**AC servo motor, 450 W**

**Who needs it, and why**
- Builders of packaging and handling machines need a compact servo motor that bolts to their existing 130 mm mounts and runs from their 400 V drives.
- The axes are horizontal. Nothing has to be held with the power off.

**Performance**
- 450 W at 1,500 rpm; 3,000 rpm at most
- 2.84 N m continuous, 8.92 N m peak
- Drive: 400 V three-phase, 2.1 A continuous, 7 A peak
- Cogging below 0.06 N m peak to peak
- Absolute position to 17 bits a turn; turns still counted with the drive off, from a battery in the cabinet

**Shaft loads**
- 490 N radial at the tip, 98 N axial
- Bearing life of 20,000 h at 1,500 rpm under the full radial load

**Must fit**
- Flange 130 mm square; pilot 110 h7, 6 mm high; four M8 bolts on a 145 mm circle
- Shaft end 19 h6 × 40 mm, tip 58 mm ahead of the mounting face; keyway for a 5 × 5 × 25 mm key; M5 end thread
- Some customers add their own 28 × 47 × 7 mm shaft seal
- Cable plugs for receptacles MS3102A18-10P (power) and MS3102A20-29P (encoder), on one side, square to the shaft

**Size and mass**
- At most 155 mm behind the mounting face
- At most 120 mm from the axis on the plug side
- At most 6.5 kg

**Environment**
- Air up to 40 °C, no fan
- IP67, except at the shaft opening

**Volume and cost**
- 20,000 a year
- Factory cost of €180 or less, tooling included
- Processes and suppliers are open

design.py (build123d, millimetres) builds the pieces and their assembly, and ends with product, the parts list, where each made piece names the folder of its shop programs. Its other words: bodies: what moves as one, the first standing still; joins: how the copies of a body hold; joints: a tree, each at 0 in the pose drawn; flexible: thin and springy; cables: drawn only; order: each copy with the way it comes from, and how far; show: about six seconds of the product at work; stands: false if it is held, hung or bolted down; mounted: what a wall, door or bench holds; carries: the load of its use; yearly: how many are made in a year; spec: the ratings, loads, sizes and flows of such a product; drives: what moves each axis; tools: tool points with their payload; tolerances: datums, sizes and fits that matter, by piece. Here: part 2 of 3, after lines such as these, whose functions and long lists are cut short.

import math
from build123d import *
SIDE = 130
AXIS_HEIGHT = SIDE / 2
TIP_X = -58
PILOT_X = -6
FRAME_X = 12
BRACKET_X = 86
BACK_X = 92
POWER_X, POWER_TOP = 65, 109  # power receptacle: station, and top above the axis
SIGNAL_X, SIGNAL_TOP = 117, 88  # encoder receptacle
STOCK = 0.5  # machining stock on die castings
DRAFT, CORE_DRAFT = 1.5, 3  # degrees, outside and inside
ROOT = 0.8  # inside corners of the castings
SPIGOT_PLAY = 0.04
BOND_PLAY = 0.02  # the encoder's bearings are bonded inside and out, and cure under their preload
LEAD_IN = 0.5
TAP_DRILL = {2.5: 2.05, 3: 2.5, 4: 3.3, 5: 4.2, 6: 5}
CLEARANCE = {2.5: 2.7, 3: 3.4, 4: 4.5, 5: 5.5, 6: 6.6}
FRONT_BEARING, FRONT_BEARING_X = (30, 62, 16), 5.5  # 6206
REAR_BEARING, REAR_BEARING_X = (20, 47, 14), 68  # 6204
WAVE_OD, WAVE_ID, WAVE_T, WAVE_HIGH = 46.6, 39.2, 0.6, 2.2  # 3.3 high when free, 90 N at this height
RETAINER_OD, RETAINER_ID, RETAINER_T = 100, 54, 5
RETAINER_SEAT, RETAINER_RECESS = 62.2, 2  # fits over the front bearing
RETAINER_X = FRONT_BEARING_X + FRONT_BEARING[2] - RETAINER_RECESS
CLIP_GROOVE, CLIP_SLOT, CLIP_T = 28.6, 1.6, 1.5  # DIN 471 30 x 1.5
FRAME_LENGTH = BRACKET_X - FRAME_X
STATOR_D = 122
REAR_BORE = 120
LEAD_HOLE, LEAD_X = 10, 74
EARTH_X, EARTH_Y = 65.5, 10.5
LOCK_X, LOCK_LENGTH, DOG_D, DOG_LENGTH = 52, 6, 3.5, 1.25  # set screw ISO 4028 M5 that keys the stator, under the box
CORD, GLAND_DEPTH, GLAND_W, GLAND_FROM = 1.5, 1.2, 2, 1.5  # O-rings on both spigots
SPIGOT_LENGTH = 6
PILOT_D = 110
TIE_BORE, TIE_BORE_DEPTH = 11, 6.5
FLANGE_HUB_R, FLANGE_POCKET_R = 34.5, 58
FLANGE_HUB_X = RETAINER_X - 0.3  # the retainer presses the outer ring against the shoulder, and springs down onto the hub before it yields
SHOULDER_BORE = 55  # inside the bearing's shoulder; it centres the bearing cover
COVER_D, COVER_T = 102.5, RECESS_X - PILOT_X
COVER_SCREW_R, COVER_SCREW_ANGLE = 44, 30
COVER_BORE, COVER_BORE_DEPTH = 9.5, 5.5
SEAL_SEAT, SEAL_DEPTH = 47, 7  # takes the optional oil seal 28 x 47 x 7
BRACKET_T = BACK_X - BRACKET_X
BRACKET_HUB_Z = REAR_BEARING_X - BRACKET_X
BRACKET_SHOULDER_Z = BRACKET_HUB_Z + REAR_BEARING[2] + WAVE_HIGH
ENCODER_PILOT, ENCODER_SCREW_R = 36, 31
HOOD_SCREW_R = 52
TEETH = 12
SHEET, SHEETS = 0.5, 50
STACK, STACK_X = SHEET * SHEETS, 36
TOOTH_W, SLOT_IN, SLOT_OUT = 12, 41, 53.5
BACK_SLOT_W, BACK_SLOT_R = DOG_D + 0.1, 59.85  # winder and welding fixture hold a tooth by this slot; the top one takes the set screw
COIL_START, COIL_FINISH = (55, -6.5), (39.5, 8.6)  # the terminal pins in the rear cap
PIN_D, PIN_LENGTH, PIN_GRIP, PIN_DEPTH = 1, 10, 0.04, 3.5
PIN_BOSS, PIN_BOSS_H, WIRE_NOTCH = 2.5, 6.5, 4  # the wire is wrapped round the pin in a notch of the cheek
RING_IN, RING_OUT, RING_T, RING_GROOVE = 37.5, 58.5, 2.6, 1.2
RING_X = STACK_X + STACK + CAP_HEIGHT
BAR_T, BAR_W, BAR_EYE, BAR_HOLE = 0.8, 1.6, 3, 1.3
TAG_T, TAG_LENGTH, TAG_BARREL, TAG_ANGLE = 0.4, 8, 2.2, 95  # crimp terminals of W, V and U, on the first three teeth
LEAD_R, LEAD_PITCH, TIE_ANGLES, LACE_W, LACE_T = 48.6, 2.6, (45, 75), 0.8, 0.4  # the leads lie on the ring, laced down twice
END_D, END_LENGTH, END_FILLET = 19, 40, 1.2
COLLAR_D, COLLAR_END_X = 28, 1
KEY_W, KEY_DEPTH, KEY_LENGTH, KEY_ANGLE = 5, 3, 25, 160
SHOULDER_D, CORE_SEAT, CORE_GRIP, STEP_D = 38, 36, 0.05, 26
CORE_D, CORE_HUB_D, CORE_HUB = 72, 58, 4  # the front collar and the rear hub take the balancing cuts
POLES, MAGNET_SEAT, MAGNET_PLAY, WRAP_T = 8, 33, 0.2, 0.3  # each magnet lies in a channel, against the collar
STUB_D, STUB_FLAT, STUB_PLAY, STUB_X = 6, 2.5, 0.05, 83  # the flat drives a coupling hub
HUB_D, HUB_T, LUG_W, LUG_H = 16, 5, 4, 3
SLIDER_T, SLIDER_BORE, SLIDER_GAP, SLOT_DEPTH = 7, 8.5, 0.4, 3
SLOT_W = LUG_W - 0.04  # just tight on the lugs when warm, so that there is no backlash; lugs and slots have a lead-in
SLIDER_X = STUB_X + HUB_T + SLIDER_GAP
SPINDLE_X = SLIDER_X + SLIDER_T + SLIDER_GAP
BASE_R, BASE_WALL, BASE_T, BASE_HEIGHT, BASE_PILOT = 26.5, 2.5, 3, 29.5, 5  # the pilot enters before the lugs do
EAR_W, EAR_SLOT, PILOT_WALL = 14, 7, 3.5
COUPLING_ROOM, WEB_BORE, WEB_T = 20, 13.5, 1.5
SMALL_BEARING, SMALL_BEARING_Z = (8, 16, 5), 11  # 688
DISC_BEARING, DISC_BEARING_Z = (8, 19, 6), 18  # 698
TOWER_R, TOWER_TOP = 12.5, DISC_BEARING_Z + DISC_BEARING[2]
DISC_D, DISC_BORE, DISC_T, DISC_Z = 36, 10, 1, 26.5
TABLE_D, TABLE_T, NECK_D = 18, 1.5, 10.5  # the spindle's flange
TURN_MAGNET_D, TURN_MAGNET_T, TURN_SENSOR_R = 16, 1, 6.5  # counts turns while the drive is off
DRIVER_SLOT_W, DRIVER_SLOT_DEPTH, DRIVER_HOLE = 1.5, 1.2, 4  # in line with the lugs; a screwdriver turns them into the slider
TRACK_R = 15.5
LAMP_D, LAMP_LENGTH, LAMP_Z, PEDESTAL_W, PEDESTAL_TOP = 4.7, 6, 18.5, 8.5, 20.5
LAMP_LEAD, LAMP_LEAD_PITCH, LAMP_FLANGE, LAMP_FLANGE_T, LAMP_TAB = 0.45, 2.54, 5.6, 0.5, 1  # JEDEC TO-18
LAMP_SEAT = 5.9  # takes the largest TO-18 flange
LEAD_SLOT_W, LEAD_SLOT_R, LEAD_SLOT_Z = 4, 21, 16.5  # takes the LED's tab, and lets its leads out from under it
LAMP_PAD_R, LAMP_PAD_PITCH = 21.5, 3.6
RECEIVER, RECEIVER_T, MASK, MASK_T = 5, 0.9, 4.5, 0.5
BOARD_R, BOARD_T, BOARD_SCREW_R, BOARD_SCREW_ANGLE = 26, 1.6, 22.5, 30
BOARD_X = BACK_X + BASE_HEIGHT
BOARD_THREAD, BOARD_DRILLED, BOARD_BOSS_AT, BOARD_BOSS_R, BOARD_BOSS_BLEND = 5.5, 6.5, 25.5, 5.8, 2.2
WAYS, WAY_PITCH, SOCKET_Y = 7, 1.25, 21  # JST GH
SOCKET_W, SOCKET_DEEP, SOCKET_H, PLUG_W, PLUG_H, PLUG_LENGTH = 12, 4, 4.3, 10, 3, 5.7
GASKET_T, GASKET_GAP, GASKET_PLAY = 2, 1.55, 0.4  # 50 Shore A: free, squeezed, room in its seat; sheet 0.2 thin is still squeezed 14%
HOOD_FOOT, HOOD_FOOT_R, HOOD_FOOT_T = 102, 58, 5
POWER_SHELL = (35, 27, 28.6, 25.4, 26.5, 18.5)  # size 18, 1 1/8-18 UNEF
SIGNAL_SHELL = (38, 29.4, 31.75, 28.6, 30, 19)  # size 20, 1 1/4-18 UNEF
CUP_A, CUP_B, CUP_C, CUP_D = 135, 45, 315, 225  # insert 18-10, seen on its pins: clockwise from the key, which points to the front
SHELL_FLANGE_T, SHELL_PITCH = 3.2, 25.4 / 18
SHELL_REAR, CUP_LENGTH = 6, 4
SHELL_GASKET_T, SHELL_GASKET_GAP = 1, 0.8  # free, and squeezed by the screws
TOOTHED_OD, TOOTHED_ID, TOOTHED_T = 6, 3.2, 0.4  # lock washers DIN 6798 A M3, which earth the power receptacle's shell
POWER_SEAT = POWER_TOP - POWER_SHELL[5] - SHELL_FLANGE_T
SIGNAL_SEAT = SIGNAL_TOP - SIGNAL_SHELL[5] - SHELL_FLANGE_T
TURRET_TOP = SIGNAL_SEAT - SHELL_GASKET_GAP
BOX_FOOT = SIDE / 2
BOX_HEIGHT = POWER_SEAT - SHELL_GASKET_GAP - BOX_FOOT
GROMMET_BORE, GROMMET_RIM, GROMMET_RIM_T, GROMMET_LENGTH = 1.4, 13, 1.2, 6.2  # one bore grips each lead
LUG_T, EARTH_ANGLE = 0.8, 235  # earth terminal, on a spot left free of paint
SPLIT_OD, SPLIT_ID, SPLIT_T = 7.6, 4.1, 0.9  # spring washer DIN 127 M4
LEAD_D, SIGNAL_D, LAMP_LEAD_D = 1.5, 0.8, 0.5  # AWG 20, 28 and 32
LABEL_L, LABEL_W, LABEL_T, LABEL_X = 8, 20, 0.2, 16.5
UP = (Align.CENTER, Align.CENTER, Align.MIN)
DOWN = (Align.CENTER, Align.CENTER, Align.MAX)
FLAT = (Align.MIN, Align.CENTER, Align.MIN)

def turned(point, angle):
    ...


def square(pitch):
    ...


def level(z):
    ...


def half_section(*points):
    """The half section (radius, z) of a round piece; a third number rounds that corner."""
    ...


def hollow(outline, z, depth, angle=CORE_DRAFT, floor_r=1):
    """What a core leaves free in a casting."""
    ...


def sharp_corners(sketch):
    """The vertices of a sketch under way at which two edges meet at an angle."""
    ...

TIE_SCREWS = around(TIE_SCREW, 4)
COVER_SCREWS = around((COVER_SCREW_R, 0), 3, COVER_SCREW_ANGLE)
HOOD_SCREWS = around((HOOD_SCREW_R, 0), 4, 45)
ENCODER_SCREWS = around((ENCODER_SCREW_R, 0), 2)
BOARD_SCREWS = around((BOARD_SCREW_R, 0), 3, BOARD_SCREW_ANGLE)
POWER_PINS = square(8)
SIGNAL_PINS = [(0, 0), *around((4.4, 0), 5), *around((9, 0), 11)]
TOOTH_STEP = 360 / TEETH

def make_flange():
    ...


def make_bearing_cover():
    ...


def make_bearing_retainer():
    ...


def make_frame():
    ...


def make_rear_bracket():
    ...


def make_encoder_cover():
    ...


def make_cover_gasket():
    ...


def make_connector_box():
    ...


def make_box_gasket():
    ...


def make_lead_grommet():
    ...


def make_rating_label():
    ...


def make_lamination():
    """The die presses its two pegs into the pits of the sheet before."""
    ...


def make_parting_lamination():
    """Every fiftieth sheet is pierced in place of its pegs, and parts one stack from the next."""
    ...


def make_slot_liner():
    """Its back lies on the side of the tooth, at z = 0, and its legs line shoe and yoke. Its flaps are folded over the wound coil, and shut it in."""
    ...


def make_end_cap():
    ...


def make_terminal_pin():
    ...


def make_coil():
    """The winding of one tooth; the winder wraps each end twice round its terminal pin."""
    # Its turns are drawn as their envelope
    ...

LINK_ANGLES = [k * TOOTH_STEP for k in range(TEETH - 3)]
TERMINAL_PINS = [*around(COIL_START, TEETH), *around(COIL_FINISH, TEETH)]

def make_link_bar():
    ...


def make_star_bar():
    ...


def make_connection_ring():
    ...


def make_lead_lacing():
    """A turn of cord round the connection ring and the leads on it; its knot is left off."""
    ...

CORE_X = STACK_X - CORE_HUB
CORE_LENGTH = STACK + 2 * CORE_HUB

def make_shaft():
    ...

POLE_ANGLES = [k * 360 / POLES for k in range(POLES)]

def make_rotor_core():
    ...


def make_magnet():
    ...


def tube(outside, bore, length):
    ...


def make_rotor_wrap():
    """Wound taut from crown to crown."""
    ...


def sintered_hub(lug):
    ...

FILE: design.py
def make_coupling_hub():
    with BuildPart() as hub:
        add(sintered_hub(LUG_W))
        with BuildSketch(Plane.YZ):  # lead-ins
            with Locations(*[(side * LUG_W / 2, HUB_T + LUG_H) for side in (-1, 1)]):
                RegularPolygon(LEAD_IN, 4)
        extrude(amount=HUB_D, both=True, mode=Mode.SUBTRACT)
    return hub.part


def slotted_slider(slot):
    rim, bore = HUB_D / 2, SLIDER_BORE / 2
    with BuildPart() as slider:
        revolve(half_section((bore + 0.05, 0), (rim - 0.05, 0), (rim, SLIDER_T / 2), (rim - 0.05, SLIDER_T), (bore + 0.05, SLIDER_T), (bore, SLIDER_T / 2)), Axis.Z)
        for across, face in ((Plane.YZ, 0), (Plane.XZ, SLIDER_T)):
            with BuildSketch(across):
                with Locations((0, face)):
                    Rectangle(slot, 2 * SLOT_DEPTH)
                    RegularPolygon(SLOT_W / 2 + LEAD_IN, 4)  # lead-ins
            extrude(amount=HUB_D, both=True, mode=Mode.SUBTRACT)
    return slider.part


def make_coupling_slider():
    return slotted_slider(SLOT_W)


# ---------------------------------------------------------------- encoder
def pedestal_core():
    """What the die leaves free under the lamp's pedestal."""
    with BuildSketch() as pocket:
        with Locations(((TOWER_R + BASE_R - BASE_WALL - 1) / 2, 0)):
            SlotOverall(BASE_R - BASE_WALL - 1 - TOWER_R, PEDESTAL_W - BASE_WALL - 1)
    return hollow(pocket.sketch, -BASE_PILOT, BASE_PILOT + LEAD_SLOT_Z - BASE_WALL, 2)


def encoder_base_casting():
    top, tower_top, pilot = BASE_HEIGHT + STOCK, TOWER_TOP, ENCODER_PILOT / 2 + STOCK
    room, web, small, large = COUPLING_ROOM / 2, WEB_BORE / 2, SMALL_BEARING[1] / 2 - STOCK, DISC_BEARING[1] / 2 - STOCK
    with BuildSketch() as chamber:
        Circle(BASE_R - BASE_WALL)
        with PolarLocations(BOARD_BOSS_AT, 3, BOARD_SCREW_ANGLE):
            Circle(BOARD_BOSS_R, mode=Mode.SUBTRACT)
        fillet(sharp_corners(chamber), BOARD_BOSS_BLEND)
    with BuildPart() as casting:
        with BuildSketch(level(-STOCK)) as foot:
            Circle(BASE_R + 0.3)
            RectangleRounded(2 * (ENCODER_SCREW_R + 5), EAR_W, 3)
            fillet(sharp_corners(foot), 2)
        extrude(amount=BASE_T + STOCK, taper=CORE_DRAFT)
        with Locations((0, 0, BASE_T)):
            Cone(BASE_R, BASE_R - 0.5, top - BASE_T, align=UP)
        revolve(half_section((0, -BASE_PILOT), (pilot, -BASE_PILOT), (pilot + 0.2, -STOCK, ROOT), (pilot + 2, -STOCK), (pilot + 2, 1), (0, 1)), Axis.Z)
        add(hollow(chamber.sketch, top, BASE_T - top, 2), mode=Mode.SUBTRACT)
        # Bearing tower, and the lamp's pedestal between it and the wall
        with Locations((0, 0, BASE_T)):
            Cone(TOWER_R, TOWER_R - 0.8, tower_top - BASE_T, align=UP)
        with BuildSketch(level(BASE_T)):
            Rectangle(BASE_R - 1, PEDESTAL_W + 1.2, align=(Align.MIN, Align.CENTER))
        extrude(amount=PEDESTAL_TOP - BASE_T, taper=2)
        add(pedestal_core(), mode=Mode.SUBTRACT)
        revolve(half_section((0, -BASE_PILOT), (pilot - PILOT_WALL, -BASE_PILOT), (pilot - PILOT_WALL - 0.25, -STOCK, ROOT), (room, -STOCK),
                             (room - 0.5, SMALL_BEARING_Z - WEB_T, ROOT), (web - STOCK - 0.1, SMALL_BEARING_Z - WEB_T),
                             (web - STOCK, SMALL_BEARING_Z + STOCK), (small - 0.3, SMALL_BEARING_Z + STOCK), (small, DISC_BEARING_Z + STOCK),
                             (large - 0.3, DISC_BEARING_Z + STOCK), (large, tower_top), (0, tower_top)), Axis.Z, mode=Mode.SUBTRACT)
        with BuildSketch(level(BASE_T)):  # slots for the screws; the disc's angle to the magnets is stored, not set
            with Locations(*ENCODER_SCREWS):
                SlotOverall(EAR_SLOT + 0.4, CLEARANCE[3] + 0.4, rotation=90)
        extrude(amount=-BASE_T - STOCK, taper=CORE_DRAFT, mode=Mode.SUBTRACT)
    return casting.part


def encoder_bore_steps():
    small, large, c = (SMALL_BEARING[1] + BOND_PLAY) / 2, (DISC_BEARING[1] + BOND_PLAY) / 2, 0.3
    return [(large + c, TOWER_TOP), (large, TOWER_TOP - c), (large, DISC_BEARING_Z), (small + c, DISC_BEARING_Z), (small, DISC_BEARING_Z - c),
            (small, SMALL_BEARING_Z), (WEB_BORE / 2, SMALL_BEARING_Z)]


def make_encoder_base():
    pilot = (ENCODER_PILOT - SPIGOT_PLAY) / 2
    with BuildPart() as base:
        add(encoder_base_casting())
        revolve(half_section((SIDE, BASE_HEIGHT), (encoder_bore_steps()[0][0], BASE_HEIGHT), *encoder_bore_steps(), (WEB_BORE / 2, -BASE_PILOT),
                             (pilot - LEAD_IN, -BASE_PILOT), (pilot, LEAD_IN - BASE_PILOT), (pilot, 0), (SIDE, 0)), Axis.Z, mode=Mode.INTERSECT)
        with Locations(*[(x, y, BASE_HEIGHT) for x, y in BOARD_SCREWS]):
            CounterBoreHole(TAP_DRILL[2.5] / 2, 2.5 / 2, BOARD_THREAD, BOARD_DRILLED)  # M2.5
        with Locations((TRACK_R, 0, LAMP_Z)):
            Cylinder(LAMP_SEAT / 2, PEDESTAL_TOP - LAMP_Z, align=UP, mode=Mode.SUBTRACT)
        with BuildSketch(level(LEAD_SLOT_Z)):
            with Locations(((TRACK_R + LEAD_SLOT_R) / 2, 0)):
                SlotCenterToCenter(LEAD_SLOT_R - TRACK_R, LEAD_SLOT_W)
        extrude(amount=PEDESTAL_TOP - LEAD_SLOT_Z, mode=Mode.SUBTRACT)
    return base.part


def spindle_steps():
    """From the coupling stub to the spigot of disc and magnet; z = 0 is the stub's end."""
    stub, journal, spigot, c = (STUB_D - STUB_PLAY) / 2, (DISC_BEARING[0] - BOND_PLAY) / 2, DISC_BORE / 2 - 0.02, 0.3
    shoulder, table = BACK_X + TOWER_TOP - SPINDLE_X, BACK_X + DISC_Z - SPINDLE_X
    end = table + DISC_T + TURN_MAGNET_T
    return [(stub - c, 0), (stub, c), (stub, HUB_T), (journal - c, HUB_T), (journal, HUB_T + c), (journal, shoulder), (NECK_D / 2, shoulder),
            (NECK_D / 2, table - TABLE_T), (TABLE_D / 2, table - TABLE_T), (TABLE_D / 2, table), (spigot, table), (spigot, end), (spigot - c, end + c)]


def make_encoder_spindle():
    with BuildPart() as spindle:
        revolve(half_section((0, 0), *spindle_steps(), (0, spindle_steps()[-1][1])), Axis.Z)
        with Locations((STUB_FLAT - STUB_PLAY / 2, 0, 0)):
            Box(STUB_D, STUB_D, HUB_T, align=FLAT, mode=Mode.SUBTRACT)
        with Locations((0, 0, spindle_steps()[-1][1])):
            Box(TABLE_D, DRIVER_SLOT_W, DRIVER_SLOT_DEPTH, align=DOWN, mode=Mode.SUBTRACT)
    return spindle.part


def make_code_disc():
    return tube(DISC_D, DISC_BORE, DISC_T)


def make_turn_magnet():
    return tube(TURN_MAGNET_D, DISC_BORE, TURN_MAGNET_T)


def block(length, width, height):
    with BuildPart() as piece:
        Box(length, width, height, align=UP)
    return piece.part


def make_receiver():
    return block(RECEIVER, RECEIVER, RECEIVER_T)


def make_mask():
    return block(MASK, MASK, MASK_T)


LAMP_LEG = (3, LAMP_LEAD_PITCH / 2 / math.sqrt(2), -1)  # end of a lead, bent outward under the can


def make_lamp():
    with BuildPart() as lamp:
        Cylinder(LAMP_D / 2, LAMP_LENGTH, align=UP)
        fillet(lamp.edges().group_by(Axis.Z)[-1], 1.5)
        Cylinder(LAMP_FLANGE / 2, LAMP_FLANGE_T, align=UP)
        Box(LAMP_FLANGE / 2 + LAMP_TAB, LAMP_TAB, LAMP_FLANGE_T, align=FLAT)
        for at in (-LAMP_LEG[1], LAMP_LEG[1]):  # the leads stand at 45 degrees to the tab
            with Locations((at, at, LAMP_LEG[2])):
                Box(LAMP_LEAD, LAMP_LEAD, -LAMP_LEG[2], align=FLAT)
                Box(LAMP_LEG[0] - at, LAMP_LEAD, LAMP_LEAD, align=(Align.MIN, Align.CENTER, Align.CENTER))
    return lamp.part


LAMP_PADS = [(LAMP_PAD_R, side * LAMP_PAD_PITCH / 2) for side in (-1, 1)]


def make_encoder_board():
    with BuildPart() as board:
        Cylinder(BOARD_R, BOARD_T, align=UP)
        Hole(DRIVER_HOLE / 2)
        with Locations(*BOARD_SCREWS):
            Hole(CLEARANCE[2.5] / 2)
    return board.part


def make_harness_socket():
    with BuildPart() as socket:
        Box(SOCKET_W, SOCKET_DEEP, SOCKET_H, align=UP)
        with Locations((0, 1, SOCKET_H / 2)):
            Box(PLUG_W, SOCKET_DEEP, PLUG_H, mode=Mode.SUBTRACT)
            with Locations((PLUG_W / 4, 0, PLUG_H / 2)):  # keyway
                Box(1, SOCKET_DEEP, 0.6, mode=Mode.SUBTRACT)
    return socket.part


def make_harness_plug():
    with BuildPart() as plug:
        Box(PLUG_W, PLUG_LENGTH, PLUG_H, align=(Align.CENTER, Align.MIN, Align.CENTER))
        with Locations((PLUG_W / 4, 0, PLUG_H / 2)):  # key
            Box(0.9, PLUG_LENGTH, 0.5, align=(Align.CENTER, Align.MIN, Align.CENTER))
    return plug.part


# ---------------------------------------------------------------- standard parts
def receptacle(shell, pins, pin_d):
    """Box-mounting receptacle with pin contacts and solder cups; z = 0 is the underside of its flange."""
    flange, pitch, thread, rear, _, front = shell
    crest, root, top, bore = thread / 2, thread / 2 - 0.75, SHELL_FLANGE_T + front, thread / 2 - 2.2
    first = SHELL_FLANGE_T + 2.7  # the coupling thread is drawn as rings
    threads = [p for k in range(10) for z in [first + k * SHELL_PITCH] for p in ((root, z), (crest, z + 0.4 * SHELL_PITCH), (crest, z + 0.6 * SHELL_PITCH))]
    with BuildPart() as body:
        with BuildSketch():
            RectangleRounded(flange, flange, 3.5)
            with Locations(*square(pitch)):
                Circle(1.6, mode=Mode.SUBTRACT)
        extrude(amount=SHELL_FLANGE_T)
        revolve(half_section((0, -SHELL_REAR), (rear / 2, -SHELL_REAR), (rear / 2, 0), (crest - 0.2, 0.5), (crest - 0.2, first - 0.5), *threads,
                             (root, first + 10 * SHELL_PITCH), (root, top - 0.3), (root - 0.3, top), (bore, top), (bore, first), (0, first)), Axis.Z)
        with Locations((-bore, 0, first)):  # key
            Box(2, 2.4, front - 4, align=UP)
        with Locations(*[(x, y, first) for x, y in pins]):
            Cylinder(pin_d / 2, 11, align=UP)
        with Locations(*[(x, y, -SHELL_REAR) for x, y in pins]):
            Cylinder(pin_d / 2 + 0.4, CUP_LENGTH, align=DOWN)
    return body.part


def make_power_receptacle():
    return receptacle(POWER_SHELL, POWER_PINS, 2.4)


def make_encoder_receptacle():
    return receptacle(SIGNAL_SHELL, SIGNAL_PINS, 1.6)


def receptacle_gasket(shell):
    with BuildPart() as gasket:
        with BuildSketch():
            RectangleRounded(shell[0], shell[0], 3.5)
            Circle(shell[4] / 2, mode=Mode.SUBTRACT)
            with Locations(*square(shell[1])):
                Circle(CLEARANCE[3] / 2, mode=Mode.SUBTRACT)
        extrude(amount=SHELL_GASKET_T)
    return gasket.part


def make_toothed_washer():
    """Pressed flat."""
    with BuildPart() as washer:
        add(tube(TOOTHED_OD, TOOTHED_ID, TOOTHED_T))
        with PolarLocations(TOOTHED_OD / 2, 9):
            Box(1.4, 0.3, TOOTHED_T, align=UP, mode=Mode.SUBTRACT)
    return washer.part


def make_phase_terminal():
    """Its eye goes over a terminal pin; its barrel is crimped on the lead's strands and on their insulation."""
    with BuildPart() as terminal:
        with BuildSketch():
            Circle(BAR_EYE / 2)
            Rectangle(TAG_LENGTH - 1, BAR_W, align=(Align.MIN, Align.CENTER))
            Circle(BAR_HOLE / 2, mode=Mode.SUBTRACT)
        extrude(amount=TAG_T)
        with Locations(Location((TAG_LENGTH, 0, TAG_BARREL / 2), (0, 90, 0))):
            Cylinder(TAG_BARREL / 2 - 0.05, 5, align=DOWN)
    return terminal.part


TERMINAL_END = (14, 0, 1.6)


def make_earth_terminal():
    with BuildPart() as terminal:
        with BuildSketch():
            Circle(4)
            Rectangle(10, 3.2, align=(Align.MIN, Align.CENTER))
            Circle(4.3 / 2, mode=Mode.SUBTRACT)
        extrude(amount=LUG_T)
        with Locations(Location(TERMINAL_END, (0, 90, 0))):
            Cylinder(TERMINAL_END[2] - 0.05, 5.5, align=DOWN)
    return terminal.part


def make_spring_washer():
    """Pressed flat."""
    with BuildPart() as washer:
        add(tube(SPLIT_OD, SPLIT_ID, SPLIT_T))
        Box(SPLIT_OD, 0.4, SPLIT_T, align=FLAT, mode=Mode.SUBTRACT)
    return washer.part


def race(size):
    """Radii of a ball bearing: its balls, their pitch circle, and the lands of the inner and outer ring."""
    depth = (size[1] - size[0]) / 2
    return 0.28 * depth, (size[0] + size[1]) / 4, size[0] / 2 + 0.32 * depth, size[1] / 2 - 0.26 * depth


def inner_ring(size):
    ball, pitch, land, _ = race(size)
    with BuildPart() as ring:
        add(tube(2 * land, size[0], size[2]))
        with Locations((0, 0, size[2] / 2)):
            Torus(pitch, ball + 0.01, mode=Mode.SUBTRACT)
    return ring.part


def outer_ring(size):
    """The outer ring with both seals, which lie a little under its faces."""
    # The balls and their cage are one ring
    ball, pitch, lip, land = race(size)
    width, seal = size[2], 0.05 * size[2]
    with BuildPart() as ring:
        with BuildSketch(Plane.XZ):
            with Locations((land, 0)):
                Rectangle(size[1] / 2 - land, width, align=Align.MIN)
            with Locations((pitch, width / 2)):
                Circle(ball)
            with Locations((lip + 0.05, seal), (lip + 0.05, width - 2 * seal)):
                Rectangle(land - lip, seal, align=Align.MIN)
        revolve(axis=Axis.Z)
    return ring.part


def make_circlip():
    inner, lug, back, gap = CLIP_GROOVE / 2, 5, 3.5, 4.2
    with BuildPart() as clip:
        with BuildSketch():
            with Locations((0, 0.2 * back)):
                Circle(inner + 0.8 * back)
            with Locations((0, -0.6 * inner)):
                Rectangle(gap + 8, inner + lug, align=(Align.CENTER, Align.MAX))
            Circle(inner + lug, mode=Mode.INTERSECT)
            Circle(inner, mode=Mode.SUBTRACT)
            Rectangle(gap, 2 * inner, align=(Align.CENTER, Align.MAX), mode=Mode.SUBTRACT)
            with Locations(*[(side * (gap / 2 + 2), -inner - lug / 2) for side in (-1, 1)]):
                Circle(1, mode=Mode.SUBTRACT)
        extrude(amount=CLIP_T)
    return clip.part


def make_wave_washer():
    wave = (WAVE_HIGH - WAVE_T) / 2
    edges = [Edge.make_spline([(*turned((d / 2, 0), a), wave + wave * math.cos(math.radians(3 * a))) for a in range(0, 360, 10)], periodic=True) for d in (WAVE_ID, WAVE_OD)]
    with BuildPart() as washer:
        extrude(Face.make_surface_from_curves(*edges), amount=WAVE_T, dir=(0, 0, 1))
    return washer.part


def o_ring(bore):
    with BuildPart() as ring:
        Torus(bore / 2 + CORD / 2, CORD / 2)
    return ring.part


def cap_screw(d, length):
    """ISO 4762"""
    head, key = {4: (7, 3), 5: (8.5, 4), 6: (10, 5)}[d]
    with BuildPart() as screw:
        revolve(half_section((0, -length), (0.38 * d, -length), (d / 2, 0.12 * d - length), (d / 2, 0), (head / 2, 0), (head / 2, 0.9 * d), (head / 2 - 0.1 * d, d), (0, d)), Axis.Z)
        with BuildSketch(level(d)):
            RegularPolygon(key / 2, 6, major_radius=False)
        extrude(amount=-0.55 * d, mode=Mode.SUBTRACT)
    return screw.part


def make_lock_screw():
    """ISO 4028 M5, with a short dog point; z = 0 is its top."""
    with BuildPart() as screw:
        revolve(half_section((0, -LOCK_LENGTH), (DOG_D / 2, -LOCK_LENGTH), (DOG_D / 2, DOG_LENGTH - LOCK_LENGTH), (2, DOG_LENGTH - LOCK_LENGTH),
                             (5 / 2, DOG_LENGTH + 0.5 - LOCK_LENGTH), (5 / 2, -0.5), (2, 0), (0, 0)), Axis.Z)
        with BuildSketch():
            RegularPolygon(2.5 / 2, 6, major_radius=False)
        extrude(amount=-2, mode=Mode.SUBTRACT)
    return screw.part


def pan_screw(d, length):
    """ISO 7045"""
    head, height = {2.5: (5, 2.1), 3: (5.6, 2.4), 4: (8, 3.1)}[d]
    with BuildPart() as screw:
        revolve(half_section((0, -length), (0.38 * d, -length), (d / 2, 0.12 * d - length), (d / 2, 0), (head / 2, 0), (head / 2, height), (0, height)), Axis.Z)
        fillet(screw.edges().group_by(Axis.Z)[-1], 0.55 * height)
        with BuildSketch(level(height)):
            Rectangle(d, 0.22 * d)
            Rectangle(0.22 * d, d)
        extrude(amount=-0.55 * height, mode=Mode.SUBTRACT)
    return screw.part


# ---------------------------------------------------------------- places
def on_axis(x, angle=0, at=(0, 0)):
    """A piece's z along the shaft, to the rear, from station x."""
    return Location(Plane((x, at[0], AXIS_HEIGHT + at[1]), x_dir=(0, 1, 0), z_dir=(1, 0, 0))) * Rot(0, 0, angle)


def on_top(x, height, at=(0, 0), angle=0):
    """A piece upright at station x, this high above the axis."""
    return Location((x + at[0], at[1], AXIS_HEIGHT + height), (0, 0, angle))


def point(place, *xyz):
    return list((place * Pos(*xyz)).position)


FLIP = Rot(180, 0, 0)
TOOTH_SIDE = Location((0, TOOTH_W / 2, 0), (-90, 0, 0))
TOOTH_ANGLES = [k * TOOTH_STEP for k in range(TEETH)]
STACK_MIDDLE = STACK_X + STACK / 2
BAR_X = RING_X + RING_T - RING_GROOVE
SQUEEZE, SHELL_SQUEEZE = (GASKET_T - GASKET_GAP) / 2, (SHELL_GASKET_T - SHELL_GASKET_GAP) / 2
WASHER_T = 0.5
FRONT_O_RING, REAR_O_RING = STATOR_D - 2.5, REAR_BORE - 2.5
PLUG_PLACE = on_axis(BOARD_X + BOARD_T + SOCKET_H / 2, at=(0, SOCKET_Y + 1 - SOCKET_DEEP / 2))
LAMP_PLACE = on_axis(BACK_X + LAMP_Z, at=(TRACK_R, 0))
TAG_PLACES = [on_axis(RING_X + RING_T, a) * Pos(*COIL_START) * Rot(0, 0, TAG_ANGLE) for a in TOOTH_ANGLES[:3]]
EARTH_PLACE = on_top(EARTH_X, SIDE / 2, (0, EARTH_Y), EARTH_ANGLE)

if __name__ == "__main__":
    lamination, slot_liner, end_cap, coil, link_bar, magnet = make_lamination(), make_slot_liner(), make_end_cap(), make_coil(), make_link_bar(), make_magnet()
    parting_lamination, terminal_pin, phase_terminal, lacing = make_parting_lamination(), make_terminal_pin(), make_phase_terminal(), make_lead_lacing()
    coupling_hub, washer, toothed_washer = make_coupling_hub(), tube(7, 3.2, WASHER_T), make_toothed_washer()
    frame_screw, retainer_screw, cover_screw = cap_screw(6, 16), cap_screw(5, 25), cap_screw(4, 12)
    box_screw, short_screw, board_screw = pan_screw(3, 30), pan_screw(3, 8), pan_screw(2.5, 6)
    assembly = Compound(children=[
        on_axis(FRAME_X) * make_frame(),  # Frame-1
        on_axis(0) * make_flange(),  # Flange-1
        on_axis(PILOT_X) * make_bearing_cover(),  # Bearing cover-1
        on_axis(RETAINER_X) * make_bearing_retainer(),  # Bearing retainer-1
        on_axis(BRACKET_X) * make_rear_bracket(),  # Rear bracket-1
        on_axis(FRAME_X + GLAND_FROM + GLAND_W / 2) * o_ring(FRONT_O_RING),  # Front O-ring-1
        on_axis(BRACKET_X - GLAND_FROM - GLAND_W / 2) * o_ring(REAR_O_RING),  # Rear O-ring-1
        *[on_axis(TIE_BORE_DEPTH, at=p) * FLIP * frame_screw for p in TIE_SCREWS],  # Frame screw, thread lock
        *[on_axis(BACK_X, at=p) * frame_screw for p in TIE_SCREWS],  # Frame screw, thread lock
        *[on_axis(PILOT_X + COVER_BORE_DEPTH, at=p) * FLIP * retainer_screw for p in COVER_SCREWS],  # Retainer screw, thread lock
        *[on_axis(STACK_X + k * SHEET, a) * lamination for a in TOOTH_ANGLES for k in range(SHEETS - 1)],  # Stator lamination
        *[on_axis(STACK_X + STACK - SHEET, a) * parting_lamination for a in TOOTH_ANGLES],  # Parting lamination
        on_top(LOCK_X, BACK_SLOT_R + LOCK_LENGTH) * make_lock_screw(),  # Stator set screw, thread lock-1
        *[on_axis(STACK_MIDDLE, a) * way * TOOTH_SIDE * slot_liner for a in TOOTH_ANGLES for way in (Location(), FLIP)],  # Slot liner
        *[place * end_cap for a in TOOTH_ANGLES for place in (on_axis(STACK_X, a) * FLIP, on_axis(STACK_X + STACK, a))],  # End cap
        *[on_axis(STACK_X + STACK + PIN_BOSS_H - PIN_DEPTH, at=p) * terminal_pin for p in TERMINAL_PINS],  # Terminal pin
        *[on_axis(STACK_MIDDLE, a) * coil for a in TOOTH_ANGLES],  # Stator coil
        on_axis(RING_X) * make_connection_ring(),  # Connection ring-1
        *[on_axis(BAR_X, a) * link_bar for a in LINK_ANGLES],  # Link bar
        on_axis(BAR_X) * make_star_bar(),  # Star bar-1
        *[place * phase_terminal for place in TAG_PLACES],  # Phase terminal
        *[on_axis(RING_X, a) * lacing for a in TIE_ANGLES],  # Lead lacing
        on_axis(0, KEY_ANGLE) * make_shaft(),  # Shaft-1
        on_axis(CORE_X) * make_rotor_core(),  # Rotor core-1
        *[on_axis(STACK_X, a) * magnet for a in POLE_ANGLES],  # Rotor magnet
        on_axis(STACK_X) * make_rotor_wrap(),  # Rotor wrap-1
        on_axis(FRONT_BEARING_X) * inner_ring(FRONT_BEARING),  # Front bearing inner ring-1
        on_axis(FRONT_BEARING_X) * outer_ring(FRONT_BEARING),  # Front bearing outer ring-1
        on_axis(FRONT_BEARING_X - CLIP_T) * make_circlip(),  # Circlip-1
        on_axis(REAR_BEARING_X) * inner_ring(REAR_BEARING),  # Rear bearing inner ring-1
        on_axis(REAR_BEARING_X) * outer_ring(REAR_BEARING),  # Rear bearing outer ring-1
        on_axis(REAR_BEARING_X + REAR_BEARING[2]) * make_wave_washer(),  # Wave washer-1
        on_axis(STUB_X, KEY_ANGLE) * coupling_hub,  # Coupling hub-1
        on_axis(SLIDER_X, KEY_ANGLE) * make_coupling_slider(),  # Coupling slider-1
        on_axis(SPINDLE_X + HUB_T, KEY_ANGLE + 90) * FLIP * coupling_hub,  # Coupling hub-2
        on_axis(BACK_X) * make_encoder_base(),  # Encoder base-1
        on_axis(SPINDLE_X, KEY_ANGLE + 90) * make_encoder_spindle(),  # Encoder spindle-1
        on_axis(BACK_X + SMALL_BEARING_Z) * inner_ring(SMALL_BEARING),  # Spindle bearing inner ring-1
        on_axis(BACK_X + SMALL_BEARING_Z) * outer_ring(SMALL_BEARING),  # Spindle bearing outer ring-1
        on_axis(BACK_X + DISC_BEARING_Z) * inner_ring(DISC_BEARING),  # Disc bearing inner ring-1
        on_axis(BACK_X + DISC_BEARING_Z) * outer_ring(DISC_BEARING),  # Disc bearing outer ring-1
        on_axis(BACK_X + DISC_Z) * make_code_disc(),  # Code disc-1
        on_axis(BACK_X + DISC_Z + DISC_T) * make_turn_magnet(),  # Turn counter magnet-1
        LAMP_PLACE * make_lamp(),  # Encoder LED-1
        on_axis(BOARD_X - RECEIVER_T, at=(TRACK_R, 0)) * make_receiver(),  # Light receiver-1
        on_axis(BOARD_X - RECEIVER_T - MASK_T, at=(TRACK_R, 0)) * make_mask(),  # Encoder mask-1
        on_axis(BOARD_X) * make_encoder_board(),  # Encoder board-1
        on_axis(BOARD_X + BOARD_T, at=(0, SOCKET_Y)) * make_harness_socket(),  # Harness socket-1
        PLUG_PLACE * make_harness_plug(),  # Harness plug-1
        *[on_axis(BOARD_X + BOARD_T, at=p) * board_screw for p in BOARD_SCREWS],  # Board screw, thread lock
        *[on_axis(BACK_X + BASE_T, at=p) * washer for p in ENCODER_SCREWS],  # Encoder washer
        *[on_axis(BACK_X + BASE_T + WASHER_T, at=p) * short_screw for p in ENCODER_SCREWS],  # Encoder screw, thread lock
        on_axis(BACK_X - SQUEEZE) * make_cover_gasket(),  # Cover gasket-1
        on_axis(BACK_X) * make_encoder_cover(),  # Encoder cover-1
        *[on_axis(BACK_X + HOOD_FOOT_T, at=p) * cover_screw for p in HOOD_SCREWS],  # Cover screw, thread lock
        on_top(SIGNAL_X, TURRET_TOP - SHELL_SQUEEZE) * receptacle_gasket(SIGNAL_SHELL),  # Encoder receptacle gasket-1
        on_top(SIGNAL_X, SIGNAL_SEAT) * make_encoder_receptacle(),  # Encoder receptacle-1
        *[on_top(SIGNAL_X, SIGNAL_SEAT + SHELL_FLANGE_T, p) * short_screw for p in square(SIGNAL_SHELL[1])],  # Receptacle screw, thread lock
        on_top(LEAD_X, SIDE / 2) * make_lead_grommet(),  # Lead grommet-1
        EARTH_PLACE * make_earth_terminal(),  # Earth terminal-1
        EARTH_PLACE * Pos(0, 0, LUG_T) * make_spring_washer(),  # Earth spring washer-1
        EARTH_PLACE * Pos(0, 0, LUG_T + SPLIT_T) * pan_screw(4, 6),  # Earth screw-1
        on_top(POWER_X, SIDE / 2 - SQUEEZE) * make_box_gasket(),  # Box gasket-1

        on_top(POWER_X, BOX_FOOT) * make_connector_box(),  # Connector box-1
        on_top(POWER_X, BOX_FOOT + BOX_HEIGHT - SHELL_SQUEEZE) * receptacle_gasket(POWER_SHELL),  # Power receptacle gasket-1
        on_top(POWER_X, POWER_SEAT) * make_power_receptacle(),  # Power receptacle-1
        *[on_top(POWER_X, POWER_SEAT + SHELL_FLANGE_T, p) * toothed_washer for p in square(POWER_SHELL[1])],  # Toothed washer
        *[on_top(POWER_X, POWER_SEAT + SHELL_FLANGE_T + TOOTHED_T, p) * box_screw for p in square(POWER_SHELL[1])],  # Box screw, thread lock
        on_top(LABEL_X, SIDE / 2) * make_rating_label(),  # Rating label-1
    ])


def copies(name, count, first=1):
    return [f"{name}-{k}" for k in range(first, first + count)]


def sheet(tooth, k):
    return f"Stator lamination-{tooth % TEETH * (SHEETS - 1) + k + 1}" if k < SHEETS - 1 else f"Parting lamination-{tooth % TEETH + 1}"


def start_pin(tooth):
    return f"Terminal pin-{tooth % TEETH + 1}"


def finish_pin(tooth):
    return f"Terminal pin-{tooth % TEETH + TEETH + 1}"


def put(names, way=None, travel=60, **more):
    step = {"put": [names] if isinstance(names, str) else names, **more}
    return {**step, "from": way, "travel": travel} if way else step


FRONT, REAR, ABOVE = [-1, 0, 0], [1, 0, 0], [0, 0, 1]


def outward(angle):
    return [0, *turned((1, 0), angle)]


def tooth_steps(t):
    """One tooth is lined, capped, pinned and wound by itself."""
    return [put(sheet(t, 0)), *[put(sheet(t, k), REAR, 2) for k in range(1, SHEETS)],
            put(f"Slot liner-{2 * t + 1}", REAR, 35), put(f"Slot liner-{2 * t + 2}", REAR, 35),
            put(f"End cap-{2 * t + 1}", FRONT, 12), put(f"End cap-{2 * t + 2}", REAR, 12), put([start_pin(t), finish_pin(t)], REAR, 10),
            put(f"Stator coil-{t + 1}", in_place="wound")]


def tooth_joins(t):
    coil, front_cap, rear_cap = f"Stator coil-{t + 1}", f"End cap-{2 * t + 1}", f"End cap-{2 * t + 2}"
    return [*[[sheet(t, k), sheet(t, k + 1), "press"] for k in range(SHEETS - 1)],  # the interlocks
            *[[sheet(t, k), sheet(t + 1, k), "weld"] for k in WELDED_SHEETS],  # three laser spots in the notch of the outer seam
            # The closed ring is shrunk into the warmed frame, over a retaining compound that fills the joint; the set screw keys it at any heat.
            [sheet(t, SHEETS // 2), "Frame-1", "glue"],
            [front_cap, sheet(t, 0), "glue"], [rear_cap, sheet(t, SHEETS - 1), "glue"],  # impregnating varnish, here and below
            *[[liner, coil, "glue"] for liner in copies("Slot liner", 2, 2 * t + 1)],
            [coil, front_cap, "glue"], [coil, rear_cap, "glue"],  # wound round liners and caps together, then varnished
            ["Connection ring-1", rear_cap, "glue"],
            *[join for pin in (start_pin(t), finish_pin(t)) for join in ([pin, rear_cap, "press"], [coil, pin, "solder"])]]


def cable(d, colour, *stations):
    """Stations are (x, y, height above the axis, direction)."""
    return {"d": d, "finish": f"{colour} plastic", "through": [["housing", [x, y, AXIS_HEIGHT + h], list(way)] for x, y, h, way in stations]}


def coiled(r, h, rise, first, cup):
    """Slack that lies in turns round the box's middle, from the angle first to the cup at the angle cup: it lets the receptacle be lifted and soldered."""
    turns = [(POWER_X + x, y, h + k * rise, (*turned((0, 1), a), rise / (r * math.pi / 2))) for k, a in enumerate(range(first, cup, 90)) for x, y in [turned((r, 0), a)]]
    x, y = turned(POWER_PINS[0], cup - 45)
    return [*turns, (POWER_X + x, y, POWER_SEAT - SHELL_REAR - CUP_LENGTH + 0.5, (*turned((-0.3, 1.2), cup), 1))]


def phase_leads():
    """From the terminals of the first three coils, along the ring under its lacings, through the grommet, to cups C, B and A."""
    # These coils are W, V and U, so that the sequence U, V, W turns the shaft forward: anticlockwise, seen from the load
    on_ring, low, high = RING_X + RING_T + LEAD_D / 2, SIDE / 2 - GROMMET_LENGTH, SIDE / 2 + GROMMET_RIM_T
    leads = []
    for k, (colour, cup) in enumerate((("blue", CUP_C), ("white", CUP_B + 360), ("red", CUP_A + 360))):
        (x, y, z), side, first = point(TAG_PLACES[k], TAG_LENGTH, 0, TAG_BARREL / 2), (k - 1) * LEAD_PITCH, k * TOOTH_STEP
        laid = [(on_ring, *turned((LEAD_R + side, 0), a), outward(a + 90)) for a in (TIE_ANGLES[0] - TOOTH_STEP / 2, *TIE_ANGLES) if a > first + TOOTH_STEP / 3]
        leads.append(cable(LEAD_D, colour, (x, y, z - AXIS_HEIGHT, outward(first + TAG_ANGLE)), *laid, (LEAD_X, side, low, ABOVE), (LEAD_X, side, high, ABOVE),
                           *coiled(LEAD_X - POWER_X + (k - 1) * (LEAD_D + 0.1), high + 5.2, 0.55, 45 if k < 2 else 135, cup)))
    return leads


def earth_lead():
    """From the ring terminal, under the phases and up inside their turns, to cup D."""
    way = turned((1, 0), EARTH_ANGLE)
    x, y, h = EARTH_X + TERMINAL_END[0] * way[0], EARTH_Y + TERMINAL_END[0] * way[1], SIDE / 2 + TERMINAL_END[2]
    return cable(LEAD_D, "green", (x, y, h, (*way, 0)), (POWER_X - 3.3, -9.4, h + 0.5, (1, -0.05, 0.1)), (POWER_X + 2.2, -6.2, h + 1.4, (0.6, 1, 0.15)), *coiled(5.3, h + 3.1, 0.8, 405, CUP_D + 720))


def harness():
    """From the plug, in an S that lets the cover be drawn off, to the receptacle."""
    x, y, h = point(PLUG_PLACE, 0, PLUG_LENGTH, 0)
    h, bend, front = h - AXIS_HEIGHT, 4.5, BACK_X + 10
    way = [(x, h, ABOVE), (x - bend, h + bend, FRONT), (front, h + bend, FRONT), (front - bend, h + 2 * bend, ABOVE), (front, h + 3 * bend, REAR),
           (x, h + 3 * bend, REAR), (x + bend, h + 4 * bend, ABOVE), (x, h + 5 * bend, FRONT)]
    cups = sorted(sorted(SIGNAL_PINS)[:WAYS], key=lambda p: p[1])
    return [cable(SIGNAL_D, colour, *[(at, y + (k - WAYS // 2) * WAY_PITCH, height, heading) for at, height, heading in way],
                  (SIGNAL_X + cups[k][0], cups[k][1], SIGNAL_SEAT - SHELL_REAR - CUP_LENGTH, ABOVE))
            for k, colour in enumerate(("red", "black", "orange", "brown", "white", "blue", "green"))]


def lamp_leads():
    """From the LED's leads, past the rim of the disc, to the board."""
    return [cable(LAMP_LEAD_D, colour, (BACK_X + LAMP_Z + LAMP_LEG[2], TRACK_R + LAMP_LEG[0], math.copysign(LAMP_LEG[1], h), (0, 1, 0)),
                  (BACK_X + PEDESTAL_TOP, r, math.copysign(LAMP_LEG[1], h), REAR), (BOARD_X, r, h, REAR))
            for (r, h), colour in zip(LAMP_PADS, ("black", "red"))]


def bearing(name, bought, grams=None):
    unit = {"bought": bought, "material": "bearing steel 100Cr6", "finish": "bright steel"}
    return {f"{name} inner ring": {**unit, **({"grams": grams[0]} if grams else {})}, f"{name} outer ring": {**unit, **({"grams": grams[1]} if grams else {})}}


def rings(name):
    return [f"{name} inner ring-1", f"{name} outer ring-1"]


def made(folder, material, finish, **more):
    return {"folder": folder, "material": material, "finish": finish, **more}


def fit(d, z, size, position=None, ra=1.6):
    """The tolerance of a round face about a piece's axis."""
    return {"at": [-d / 2, 0, z], "size": size, "ra": ra, **({"position": position} if position else {})}


def seat(x, y, z, place=0.05):
    return {"at": [x, y, z], "place": place}


WELDED_SHEETS = (5, SHEETS // 2, SHEETS - 6)
BLACK = "#2b2b2b paint"
DIE_CAST, INSULATOR = "aluminium A380", "PBT-GF30 V0"
MAGNETS = copies("Rotor magnet", POLES)

product = {
    "name": "AC servo motor 450 W, 400 V, 130 mm flange",
    "yearly": 20000,
    "pieces": {
        "Frame": made("frame", "aluminium 6063-T6", BLACK),
        "Flange": made("flange", DIE_CAST, "aluminium", inside=BLACK),  # bright where it is turned; its edges and back are black too
        "Bearing cover": made("bearing_cover", DIE_CAST, "aluminium"),
        "Bearing retainer": made("bearing_retainer", "steel C45", "zinc steel"),
        "Rear bracket": made("rear_bracket", DIE_CAST, BLACK),
        "Encoder cover": made("encoder_cover", DIE_CAST, BLACK),
        "Connector box": made("connector_box", DIE_CAST, BLACK),
        "Cover gasket": made("cover_gasket", "rubber NBR", "black rubber"),
        "Box gasket": made("box_gasket", "rubber NBR", "black rubber"),
        "Lead grommet": made("lead_grommet", "rubber NBR", "black rubber"),
        "Rating label": made("rating_label", "PET", "#d8d8d8 plastic"),
        "Stator lamination": made("stator_lamination", "electrical steel M400-50A", "grey steel"),
        "Parting lamination": made("parting_lamination", "electrical steel M400-50A", "grey steel"),
        "Slot liner": made("slot_liner", "PET", "#f0ead8 plastic"),
        "End cap": made("end_cap", INSULATOR, "#d9cf9c plastic"),
        "Connection ring": made("connection_ring", INSULATOR, "#d9cf9c plastic"),
        "Link bar": made("link_bar", "copper", "tin"),
        "Star bar": made("star_bar", "copper", "tin"),
        "Shaft": made("shaft", "steel C45", "bright steel"),
        "Rotor core": made("rotor_core", "sintered steel", "steel"),
        "Coupling hub": made("coupling_hub", "sintered steel", "steel"),
        "Coupling slider": made("coupling_slider", "acetal (POM)", "white plastic"),
        "Encoder base": made("encoder_base", DIE_CAST, "aluminium"),
        "Encoder spindle": made("encoder_spindle", "stainless steel 303", "stainless steel"),
        "Encoder board": made("encoder_board", "FR4", "green"),
        "Stator coil": {"bought": "enamelled copper winding wire 0.6 mm, class F, grade 2, 115 turns, 0.72 ohm", "material": "copper", "finish": "copper", "grams": 30},
        "Terminal pin": {"bought": "bobbin terminal pin 1.0 x 10, tinned brass, barbed", "material": "brass C260", "finish": "tin", "grams": 0.07},
        "Phase terminal": {"bought": "crimp eyelet terminal for a 1 mm pin, 0.5 mm2, with insulation grip, 7 A", "material": "brass C260", "finish": "tin", "grams": 0.15},
        "Lead lacing": {"bought": "glass lacing cord 0.8, class F", "material": "glass fabric", "finish": "white plastic", "grams": 0.05},
        "Rotor magnet": {"bought": "neodymium bread-loaf magnet N38SH, 23 x 5 x 25, crown R22", "material": "neodymium", "finish": "nickel", "grams": 17},
        "Rotor wrap": {"bought": "aramid cord in epoxy", "material": "aramid", "finish": "#e4d9a8 plastic", "grams": 2.5},
        **bearing("Front bearing", "ball bearing 6206-2RS C3, 30 x 62 x 16", (60, 140)),
        **bearing("Rear bearing", "ball bearing 6204-2RS C3, 20 x 47 x 14", (30, 76)),
        **bearing("Spindle bearing", "BEARING 688"),
        **bearing("Disc bearing", "BEARING 698"),
        "Circlip": {"bought": "shaft circlip DIN 471 30 x 1.5, groove 28.6 x 1.6", "material": "spring steel", "finish": "blackened spring steel", "grams": 3.2, "flexible": True},
        "Wave washer": {"bought": "wave spring washer for bearing 6204, 46.6 x 39.2 x 0.6, 90 N", "material": "spring steel", "finish": "bright steel", "grams": 2.3, "flexible": True},
        "Front O-ring": {"bought": f"ORING {FRONT_O_RING}x{CORD}", "material": "rubber NBR"},
        "Rear O-ring": {"bought": f"ORING {REAR_O_RING}x{CORD}", "material": "rubber NBR"},
        "Code disc": {"bought": "encoder code disc 36 x 10 x 1, chrome on glass, 17 bit", "material": "glass", "finish": "clear", "grams": 2.3},
        "Turn counter magnet": {"bought": "bonded neodymium ring magnet 16 x 10 x 1, two poles across", "material": "neodymium", "finish": "black plastic", "grams": 0.7},
        "Encoder mask": {"bought": "encoder reticle 4.5 x 4.5 x 0.5, chrome on glass", "material": "glass", "finish": "clear", "grams": 0.03},
        "Encoder LED": {"bought": "infrared LED 850 nm, 50 mA, TO-18 with collimating lens", "material": "steel", "finish": "gold", "grams": 0.3},
        "Light receiver": {"bought": "photodiode array with 17-bit interpolator, optoQFN 5 x 5, 3.3 V", "material": "epoxy", "finish": "black plastic", "grams": 0.1},
        "Harness socket": {"bought": "JST GH socket SM07B-GHS-TB, 7 ways", "material": "PA6", "finish": "#efe8d0 plastic", "grams": 0.3},
        "Harness plug": {"bought": "JST GH plug GHR-07V-S, 7 ways, latching", "material": "PA6", "finish": "white plastic", "grams": 0.2},
        "Power receptacle": {"bought": "circular connector MS3102A18-10P, 4 pins, 500 V, 23 A, shell with conductive olive plating", "material": "aluminium", "finish": "#33352b plating", "grams": 30},
        "Encoder receptacle": {"bought": "circular connector MS3102A20-29P, 17 pins, 13 A, shell with conductive olive plating", "material": "aluminium", "finish": "#33352b plating", "grams": 38},
        "Power receptacle gasket": {"bought": "flange gasket for MS3102 shell 18", "material": "rubber NBR", "finish": "black rubber", "grams": 0.8},
        "Encoder receptacle gasket": {"bought": "flange gasket for MS3102 shell 20", "material": "rubber NBR", "finish": "black rubber", "grams": 0.9},
        "Earth terminal": {"bought": "bare crimp ring terminal M4, 0.5-1.5 mm2", "material": "copper", "finish": "tin", "grams": 0.7},
        "Earth spring washer": {"bought": "spring lock washer M4, DIN 127 B, 4.1 x 7.6 x 0.9", "material": "spring steel", "finish": "zinc steel", "grams": 0.2},
        "Toothed washer": {"bought": "serrated lock washer M3, DIN 6798 A, 3.2 x 6 x 0.4, captive on its screw", "material": "spring steel", "finish": "zinc steel", "grams": 0.05},
        # The thread lock also seals the tapped holes that go through. Flange sealant under the bearing cover and under the heads of
        # the retainer screws closes their holes. Neither is drawn, nor the winding's varnish
        "Frame screw, thread lock": {"bought": "ISO4762 M6x16", "finish": "blackened steel"},
        "Retainer screw, thread lock": {"bought": "ISO4762 M5x25", "finish": "blackened steel"},
        "Stator set screw, thread lock": {"bought": "dog point set screw ISO 4028 M5x6", "material": "steel", "finish": "blackened steel", "grams": 0.6,
                                          "threads": [{"male": True, "d": 5, "pitch": 0.8, "from": [0, 0, 0], "to": [0, 0, DOG_LENGTH - LOCK_LENGTH]}]},
        "Cover screw, thread lock": {"bought": "ISO4762 M4x12", "finish": "blackened steel"},
        "Box screw, thread lock": {"bought": "ISO7045 M3x30", "finish": "zinc steel"},
        "Receptacle screw, thread lock": {"bought": "ISO7045 M3x8", "finish": "zinc steel"},
        "Encoder screw, thread lock": {"bought": "ISO7045 M3x8", "finish": "zinc steel"},
        "Encoder washer": {"bought": "ISO7089 M3", "finish": "zinc steel"},
        "Board screw, thread lock": {"bought": "ISO7045 M2.5x6", "finish": "zinc steel"},
        "Earth screw": {"bought": "ISO7045 M4x6", "finish": "zinc steel"},
    },
    "bodies": {
        "housing": ["Frame-1"],
        "rotor": ["Shaft-1", "Rotor core-1", *MAGNETS, "Rotor wrap-1", "Circlip-1", "Front bearing inner ring-1", "Rear bearing inner ring-1",
                  *copies("Coupling hub", 2), "Coupling slider-1", "Encoder spindle-1", "Spindle bearing inner ring-1", "Disc bearing inner ring-1",
                  "Code disc-1", "Turn counter magnet-1"],
    },
    "joins": [
        *[join for t in range(TEETH) for join in tooth_joins(t)],
        *[[bar_, "Connection ring-1", "glue"] for bar_ in [*copies("Link bar", len(LINK_ANGLES)), "Star bar-1"]],  # potted in their grooves with epoxy, which insulates them
        *[[f"Link bar-{t + 1}", pin, "solder"] for t in range(len(LINK_ANGLES)) for pin in (finish_pin(t), start_pin(t + 3))],
        *[["Star bar-1", finish_pin(t), "solder"] for t in (-3, -2, -1)],
        *[[f"Phase terminal-{t + 1}", start_pin(t), "solder"] for t in range(3)],
        *[[lacing_, "Connection ring-1", "tie"] for lacing_ in copies("Lead lacing", len(TIE_ANGLES))],
        ["Rotor core-1", "Shaft-1", "press"],
        *[[magnet_, "Rotor core-1", "glue"] for magnet_ in MAGNETS],
        *[["Rotor wrap-1", magnet_, "glue"] for magnet_ in MAGNETS],
        ["Front bearing inner ring-1", "Shaft-1", "press"], ["Rear bearing inner ring-1", "Shaft-1", "press"],
        ["Coupling hub-1", "Shaft-1", "glue"], ["Coupling hub-2", "Encoder spindle-1", "glue"],  # the flats drive, the compound takes up the play
        ["Spindle bearing inner ring-1", "Encoder spindle-1", "glue"], ["Disc bearing inner ring-1", "Encoder spindle-1", "glue"],
        ["Spindle bearing outer ring-1", "Encoder base-1", "glue"], ["Disc bearing outer ring-1", "Encoder base-1", "glue"],
        ["Code disc-1", "Encoder spindle-1", "glue"], ["Turn counter magnet-1", "Code disc-1", "glue"],
        ["Encoder LED-1", "Encoder base-1", "glue"], ["Encoder mask-1", "Light receiver-1", "glue"],
        ["Light receiver-1", "Encoder board-1", "solder"], ["Harness socket-1", "Encoder board-1", "solder"],
        ["Harness plug-1", "Harness socket-1", "press"],  # held by its latch, which isn't drawn
        ["Lead grommet-1", "Frame-1", "press"],  # its barb catches inside
        ["Rating label-1", "Frame-1", "glue"],
    ],
    "joints": [{"name": "shaft", "type": "hinge", "on": "housing", "moves": "rotor", "at": [0, 0, AXIS_HEIGHT], "axis": FRONT}],
    "drives": [{"joint": "shaft", "by": ["Stator coil-1", "Rotor magnet-1"], "rated": 2.84, "peak": 8.92, "speed": 18000, "brake": False}],
    # Rails, all from the drive in its cabinet, which also holds the fuses, the overload guard, the contactor and the stop circuit:
    #   400 V three-phase, 1.9 A rated, 5.5 A peak (6 A with hot magnets): power receptacle A, B, C -> phase leads (0.5 mm2) -> phase terminals
    #     -> four coils a phase, their pins joined by link bars -> star bar
    #   earth: power receptacle D -> earth lead -> its own screw in the frame; box, flange, bracket and cover bear on bare metal;
    #     the power receptacle's shell -> toothed washers -> its four screws, which run into the frame
    #   5 V, 0.15 A: encoder receptacle H, G -> harness -> encoder board -> receiver, and the LED by its two leads
    #   3.6 V backup battery, 20 uA: T, S -> harness -> controller and two magnetic turn sensors alone; a capacitor bridges an hour unplugged
    #   RS-485 data: C, D;  frame ground: J.  No brake, fan or thermal sensor.
    # At the final test a direct current locks the rotor, and the encoder's memory stores the disc's angle to the magnets; so again after a refit.
    "cables": [*phase_leads(), earth_lead(), *harness(), *lamp_leads()],
    "order": [
        *[{"group": f"tooth {t + 1}", "steps": tooth_steps(t)} for t in range(TEETH)],
        {"group": "stator", "steps": [
            put("@tooth 1"), *[put(f"@tooth {t + 1}", REAR, 55) for t in range(1, TEETH)],
            put("Connection ring-1", REAR, 10), put([*copies("Link bar", len(LINK_ANGLES)), "Star bar-1"], REAR, 10),
            put(copies("Phase terminal", 3), REAR, 10), put(copies("Lead lacing", len(TIE_ANGLES)), in_place="tied")]},
        {"group": "rotor and flange", "steps": [
            put("Shaft-1"), put("Rotor core-1", REAR),
            *[put(magnet_, outward(a), 15) for magnet_, a in zip(MAGNETS, POLE_ANGLES)],
            put("Rotor wrap-1", in_place="wound"),
            put(rings("Rear bearing"), REAR, 25), put("Coupling hub-1", REAR, 10),
            put("Bearing retainer-1", FRONT, 85), put(rings("Front bearing"), FRONT, 85), put("Circlip-1", FRONT, 70),
            put("Flange-1", FRONT, 85), put("Front O-ring-1", REAR, 80), put("Bearing cover-1", FRONT, 70), put(copies("Retainer screw, thread lock", 3), FRONT, 35)]},
        {"group": "bracket", "steps": [put("Rear bracket-1"), put("Rear O-ring-1", FRONT, 25), put("Wave washer-1", FRONT, 25)]},
        {"group": "board", "steps": [put("Encoder board-1"), put("Harness socket-1", REAR, 10), put("Light receiver-1", FRONT, 10), put("Encoder mask-1", FRONT, 10)]},
        {"group": "encoder", "steps": [
            put("Encoder base-1"), put(rings("Spindle bearing"), REAR, 25), put(rings("Disc bearing"), REAR, 20), put("Encoder LED-1", REAR, 20),
            put("Encoder spindle-1", REAR, 35), put("Coupling hub-2", FRONT, 15), put("Code disc-1", REAR, 10), put("Turn counter magnet-1", REAR, 10),
            put("@board", REAR, 15), put(copies("Board screw, thread lock", 3), REAR, 15)]},
        {"group": "cover", "steps": [
            put("Encoder cover-1"), put("Encoder receptacle gasket-1", ABOVE, 10), put("Encoder receptacle-1", ABOVE, 20), put(copies("Receptacle screw, thread lock", 4), ABOVE, 30)]},
        # The set screw's dog guides the stator in, and is tightened when the frame has cooled
        put("Frame-1"), put("Stator set screw, thread lock-1", ABOVE, 15), put("@stator", FRONT, 70), put("Lead grommet-1", ABOVE, 15),
        put("@rotor and flange", FRONT, 90), put(copies("Frame screw, thread lock", 4), FRONT, 30),
        put("@bracket", REAR, 30), put(copies("Frame screw, thread lock", 4, 5), REAR, 25),
        put("Coupling slider-1", REAR, 15), put("@encoder", REAR, 15), put(copies("Encoder washer", 2), REAR, 35), put(copies("Encoder screw, thread lock", 2), REAR, 40),
        # The harness hangs from the cover's receptacle, and is plugged in just before the cover closes
        put("Cover gasket-1", REAR, 45), put("Harness plug-1", ABOVE, 10), put("@cover", REAR, 45), put(copies("Cover screw, thread lock", 4), REAR, 55),
        put("Earth terminal-1", ABOVE, 10), put("Earth spring washer-1", ABOVE, 10), put("Earth screw-1", ABOVE, 15),
        put("Box gasket-1", ABOVE, 10), put("Connector box-1", ABOVE, 15), put("Power receptacle gasket-1", ABOVE, 10), put("Power receptacle-1", ABOVE, 20),
        put(copies("Toothed washer", 4), ABOVE, 25), put(copies("Box screw, thread lock", 4), ABOVE, 50), put("Rating label-1", ABOVE, 10),
    ],
    "show": [{"move": {"shaft": 90}, "seconds": 0.8}, {"move": {"shaft": 180}, "seconds": 0.8}, {"move": {"shaft": -180}, "seconds": 1.4},
             {"move": {"shaft": 1440}, "seconds": 3, "steady": True}],
    "tools": [{"on": "Shaft-1", "at": [TIP_X, 0, AXIS_HEIGHT], "payload_kg": 50}],
    "tolerances": {
        "Flange": {"general": "ISO 2768-mK", "datums": [[0, SIDE / 2 - 4, 0], [PILOT_D / 2, 0, PILOT_X / 2]],
                   "features": [fit(PILOT_D, PILOT_X / 2, "h7"), fit(FRONT_BEARING[1], FRAME_X, "H7", 0.03), fit(SHOULDER_BORE, FRONT_BEARING_X - 1, "H8"),
                                fit(STATOR_D, FRAME_X + SPIGOT_LENGTH - 1.5, "h7", 0.04),
                                seat(SHOULDER_BORE / 2 + 1.5, 0, FRONT_BEARING_X), seat(FLANGE_HUB_R - 1.5, 0, FLANGE_HUB_X), seat(0, SIDE / 2 - 2, FRAME_X)]},
        "Bearing retainer": {"datums": [[COVER_SCREW_R, 0, 0]], "features": [seat(RETAINER_ID / 2 + 2, 0, RETAINER_RECESS)]},
        "Bearing cover": {"general": "ISO 2768-mK", "datums": [[COVER_SCREW_R, 0, COVER_T]], "features": [fit(SHOULDER_BORE, COVER_T + 1, "h8"), fit(SEAL_SEAT, SEAL_DEPTH / 2, "H8")]},
        "Frame": {"general": "ISO 2768-mK", "datums": [[0, SIDE / 2 - 2, 0], [STATOR_D / 2, 0, STACK_MIDDLE - FRAME_X]],
                  "features": [fit(STATOR_D, STACK_MIDDLE - FRAME_X, [-0.03, 0]), fit(REAR_BORE, FRAME_LENGTH - 3, "H7", 0.04), seat(0, SIDE / 2 - 2, FRAME_LENGTH)]},
        "Rear bracket": {"general": "ISO 2768-mK", "datums": [[0, SIDE / 2 - 2, 0], [REAR_BORE / 2, 0, 1.5 - SPIGOT_LENGTH]],
                         "features": [fit(REAR_BORE, 1.5 - SPIGOT_LENGTH, "h7"), fit(REAR_BEARING[1], BRACKET_HUB_Z / 2, "H6", 0.03), fit(ENCODER_PILOT, BRACKET_T / 2, "H7", 0.03),
                                      seat(ENCODER_PILOT / 2 + 2, 0, BRACKET_SHOULDER_Z), seat(0, HOOD_SCREW_R, BRACKET_T)]},
        "Shaft": {"general": "ISO 2768-mK", "datums": [[FRONT_BEARING[0] / 2, 0, FRAME_X], [SHOULDER_D / 2 - 2, 0, FRONT_BEARING_X + FRONT_BEARING[2]]],
                  "features": [fit(END_D, TIP_X + END_LENGTH / 2, "h6", 0.02, 0.8), fit(CORE_SEAT, STACK_MIDDLE, "js6", 0.02, 0.8), fit(STUB_D, STUB_X + 2, "js7", 0.04),
                               fit(FRONT_BEARING[0], FRAME_X, "js5", ra=0.4), fit(REAR_BEARING[0], REAR_BEARING_X + REAR_BEARING[2] / 2, "js5", 0.01, 0.4),
                               seat(STEP_D / 2 - 1, 0, REAR_BEARING_X),
                               fit(COLLAR_D, PILOT_X + SEAL_DEPTH / 2, [-0.13, 0], ra=0.4),  # the optional seal's track, 28 h11, plunge ground: spiral marks would pump oil
                               {"at": [(END_D - KEY_DEPTH) / 2, 0, TIP_X + KEY_LENGTH + KEY_W / 2], "size": [-0.03, 0]}]},  # the keyway's width, 5 N9 to DIN 6885
        "Rotor core": {"general": "ISO 2768-mK", "datums": [[CORE_HUB_D / 2, 0, 0], [CORE_SEAT / 2, 0, CORE_LENGTH / 2]],
                       "features": [fit(CORE_SEAT, CORE_LENGTH / 2, "H7", ra=0.8), seat(MAGNET_SEAT, 0, CORE_LENGTH / 2, 0.08)]},
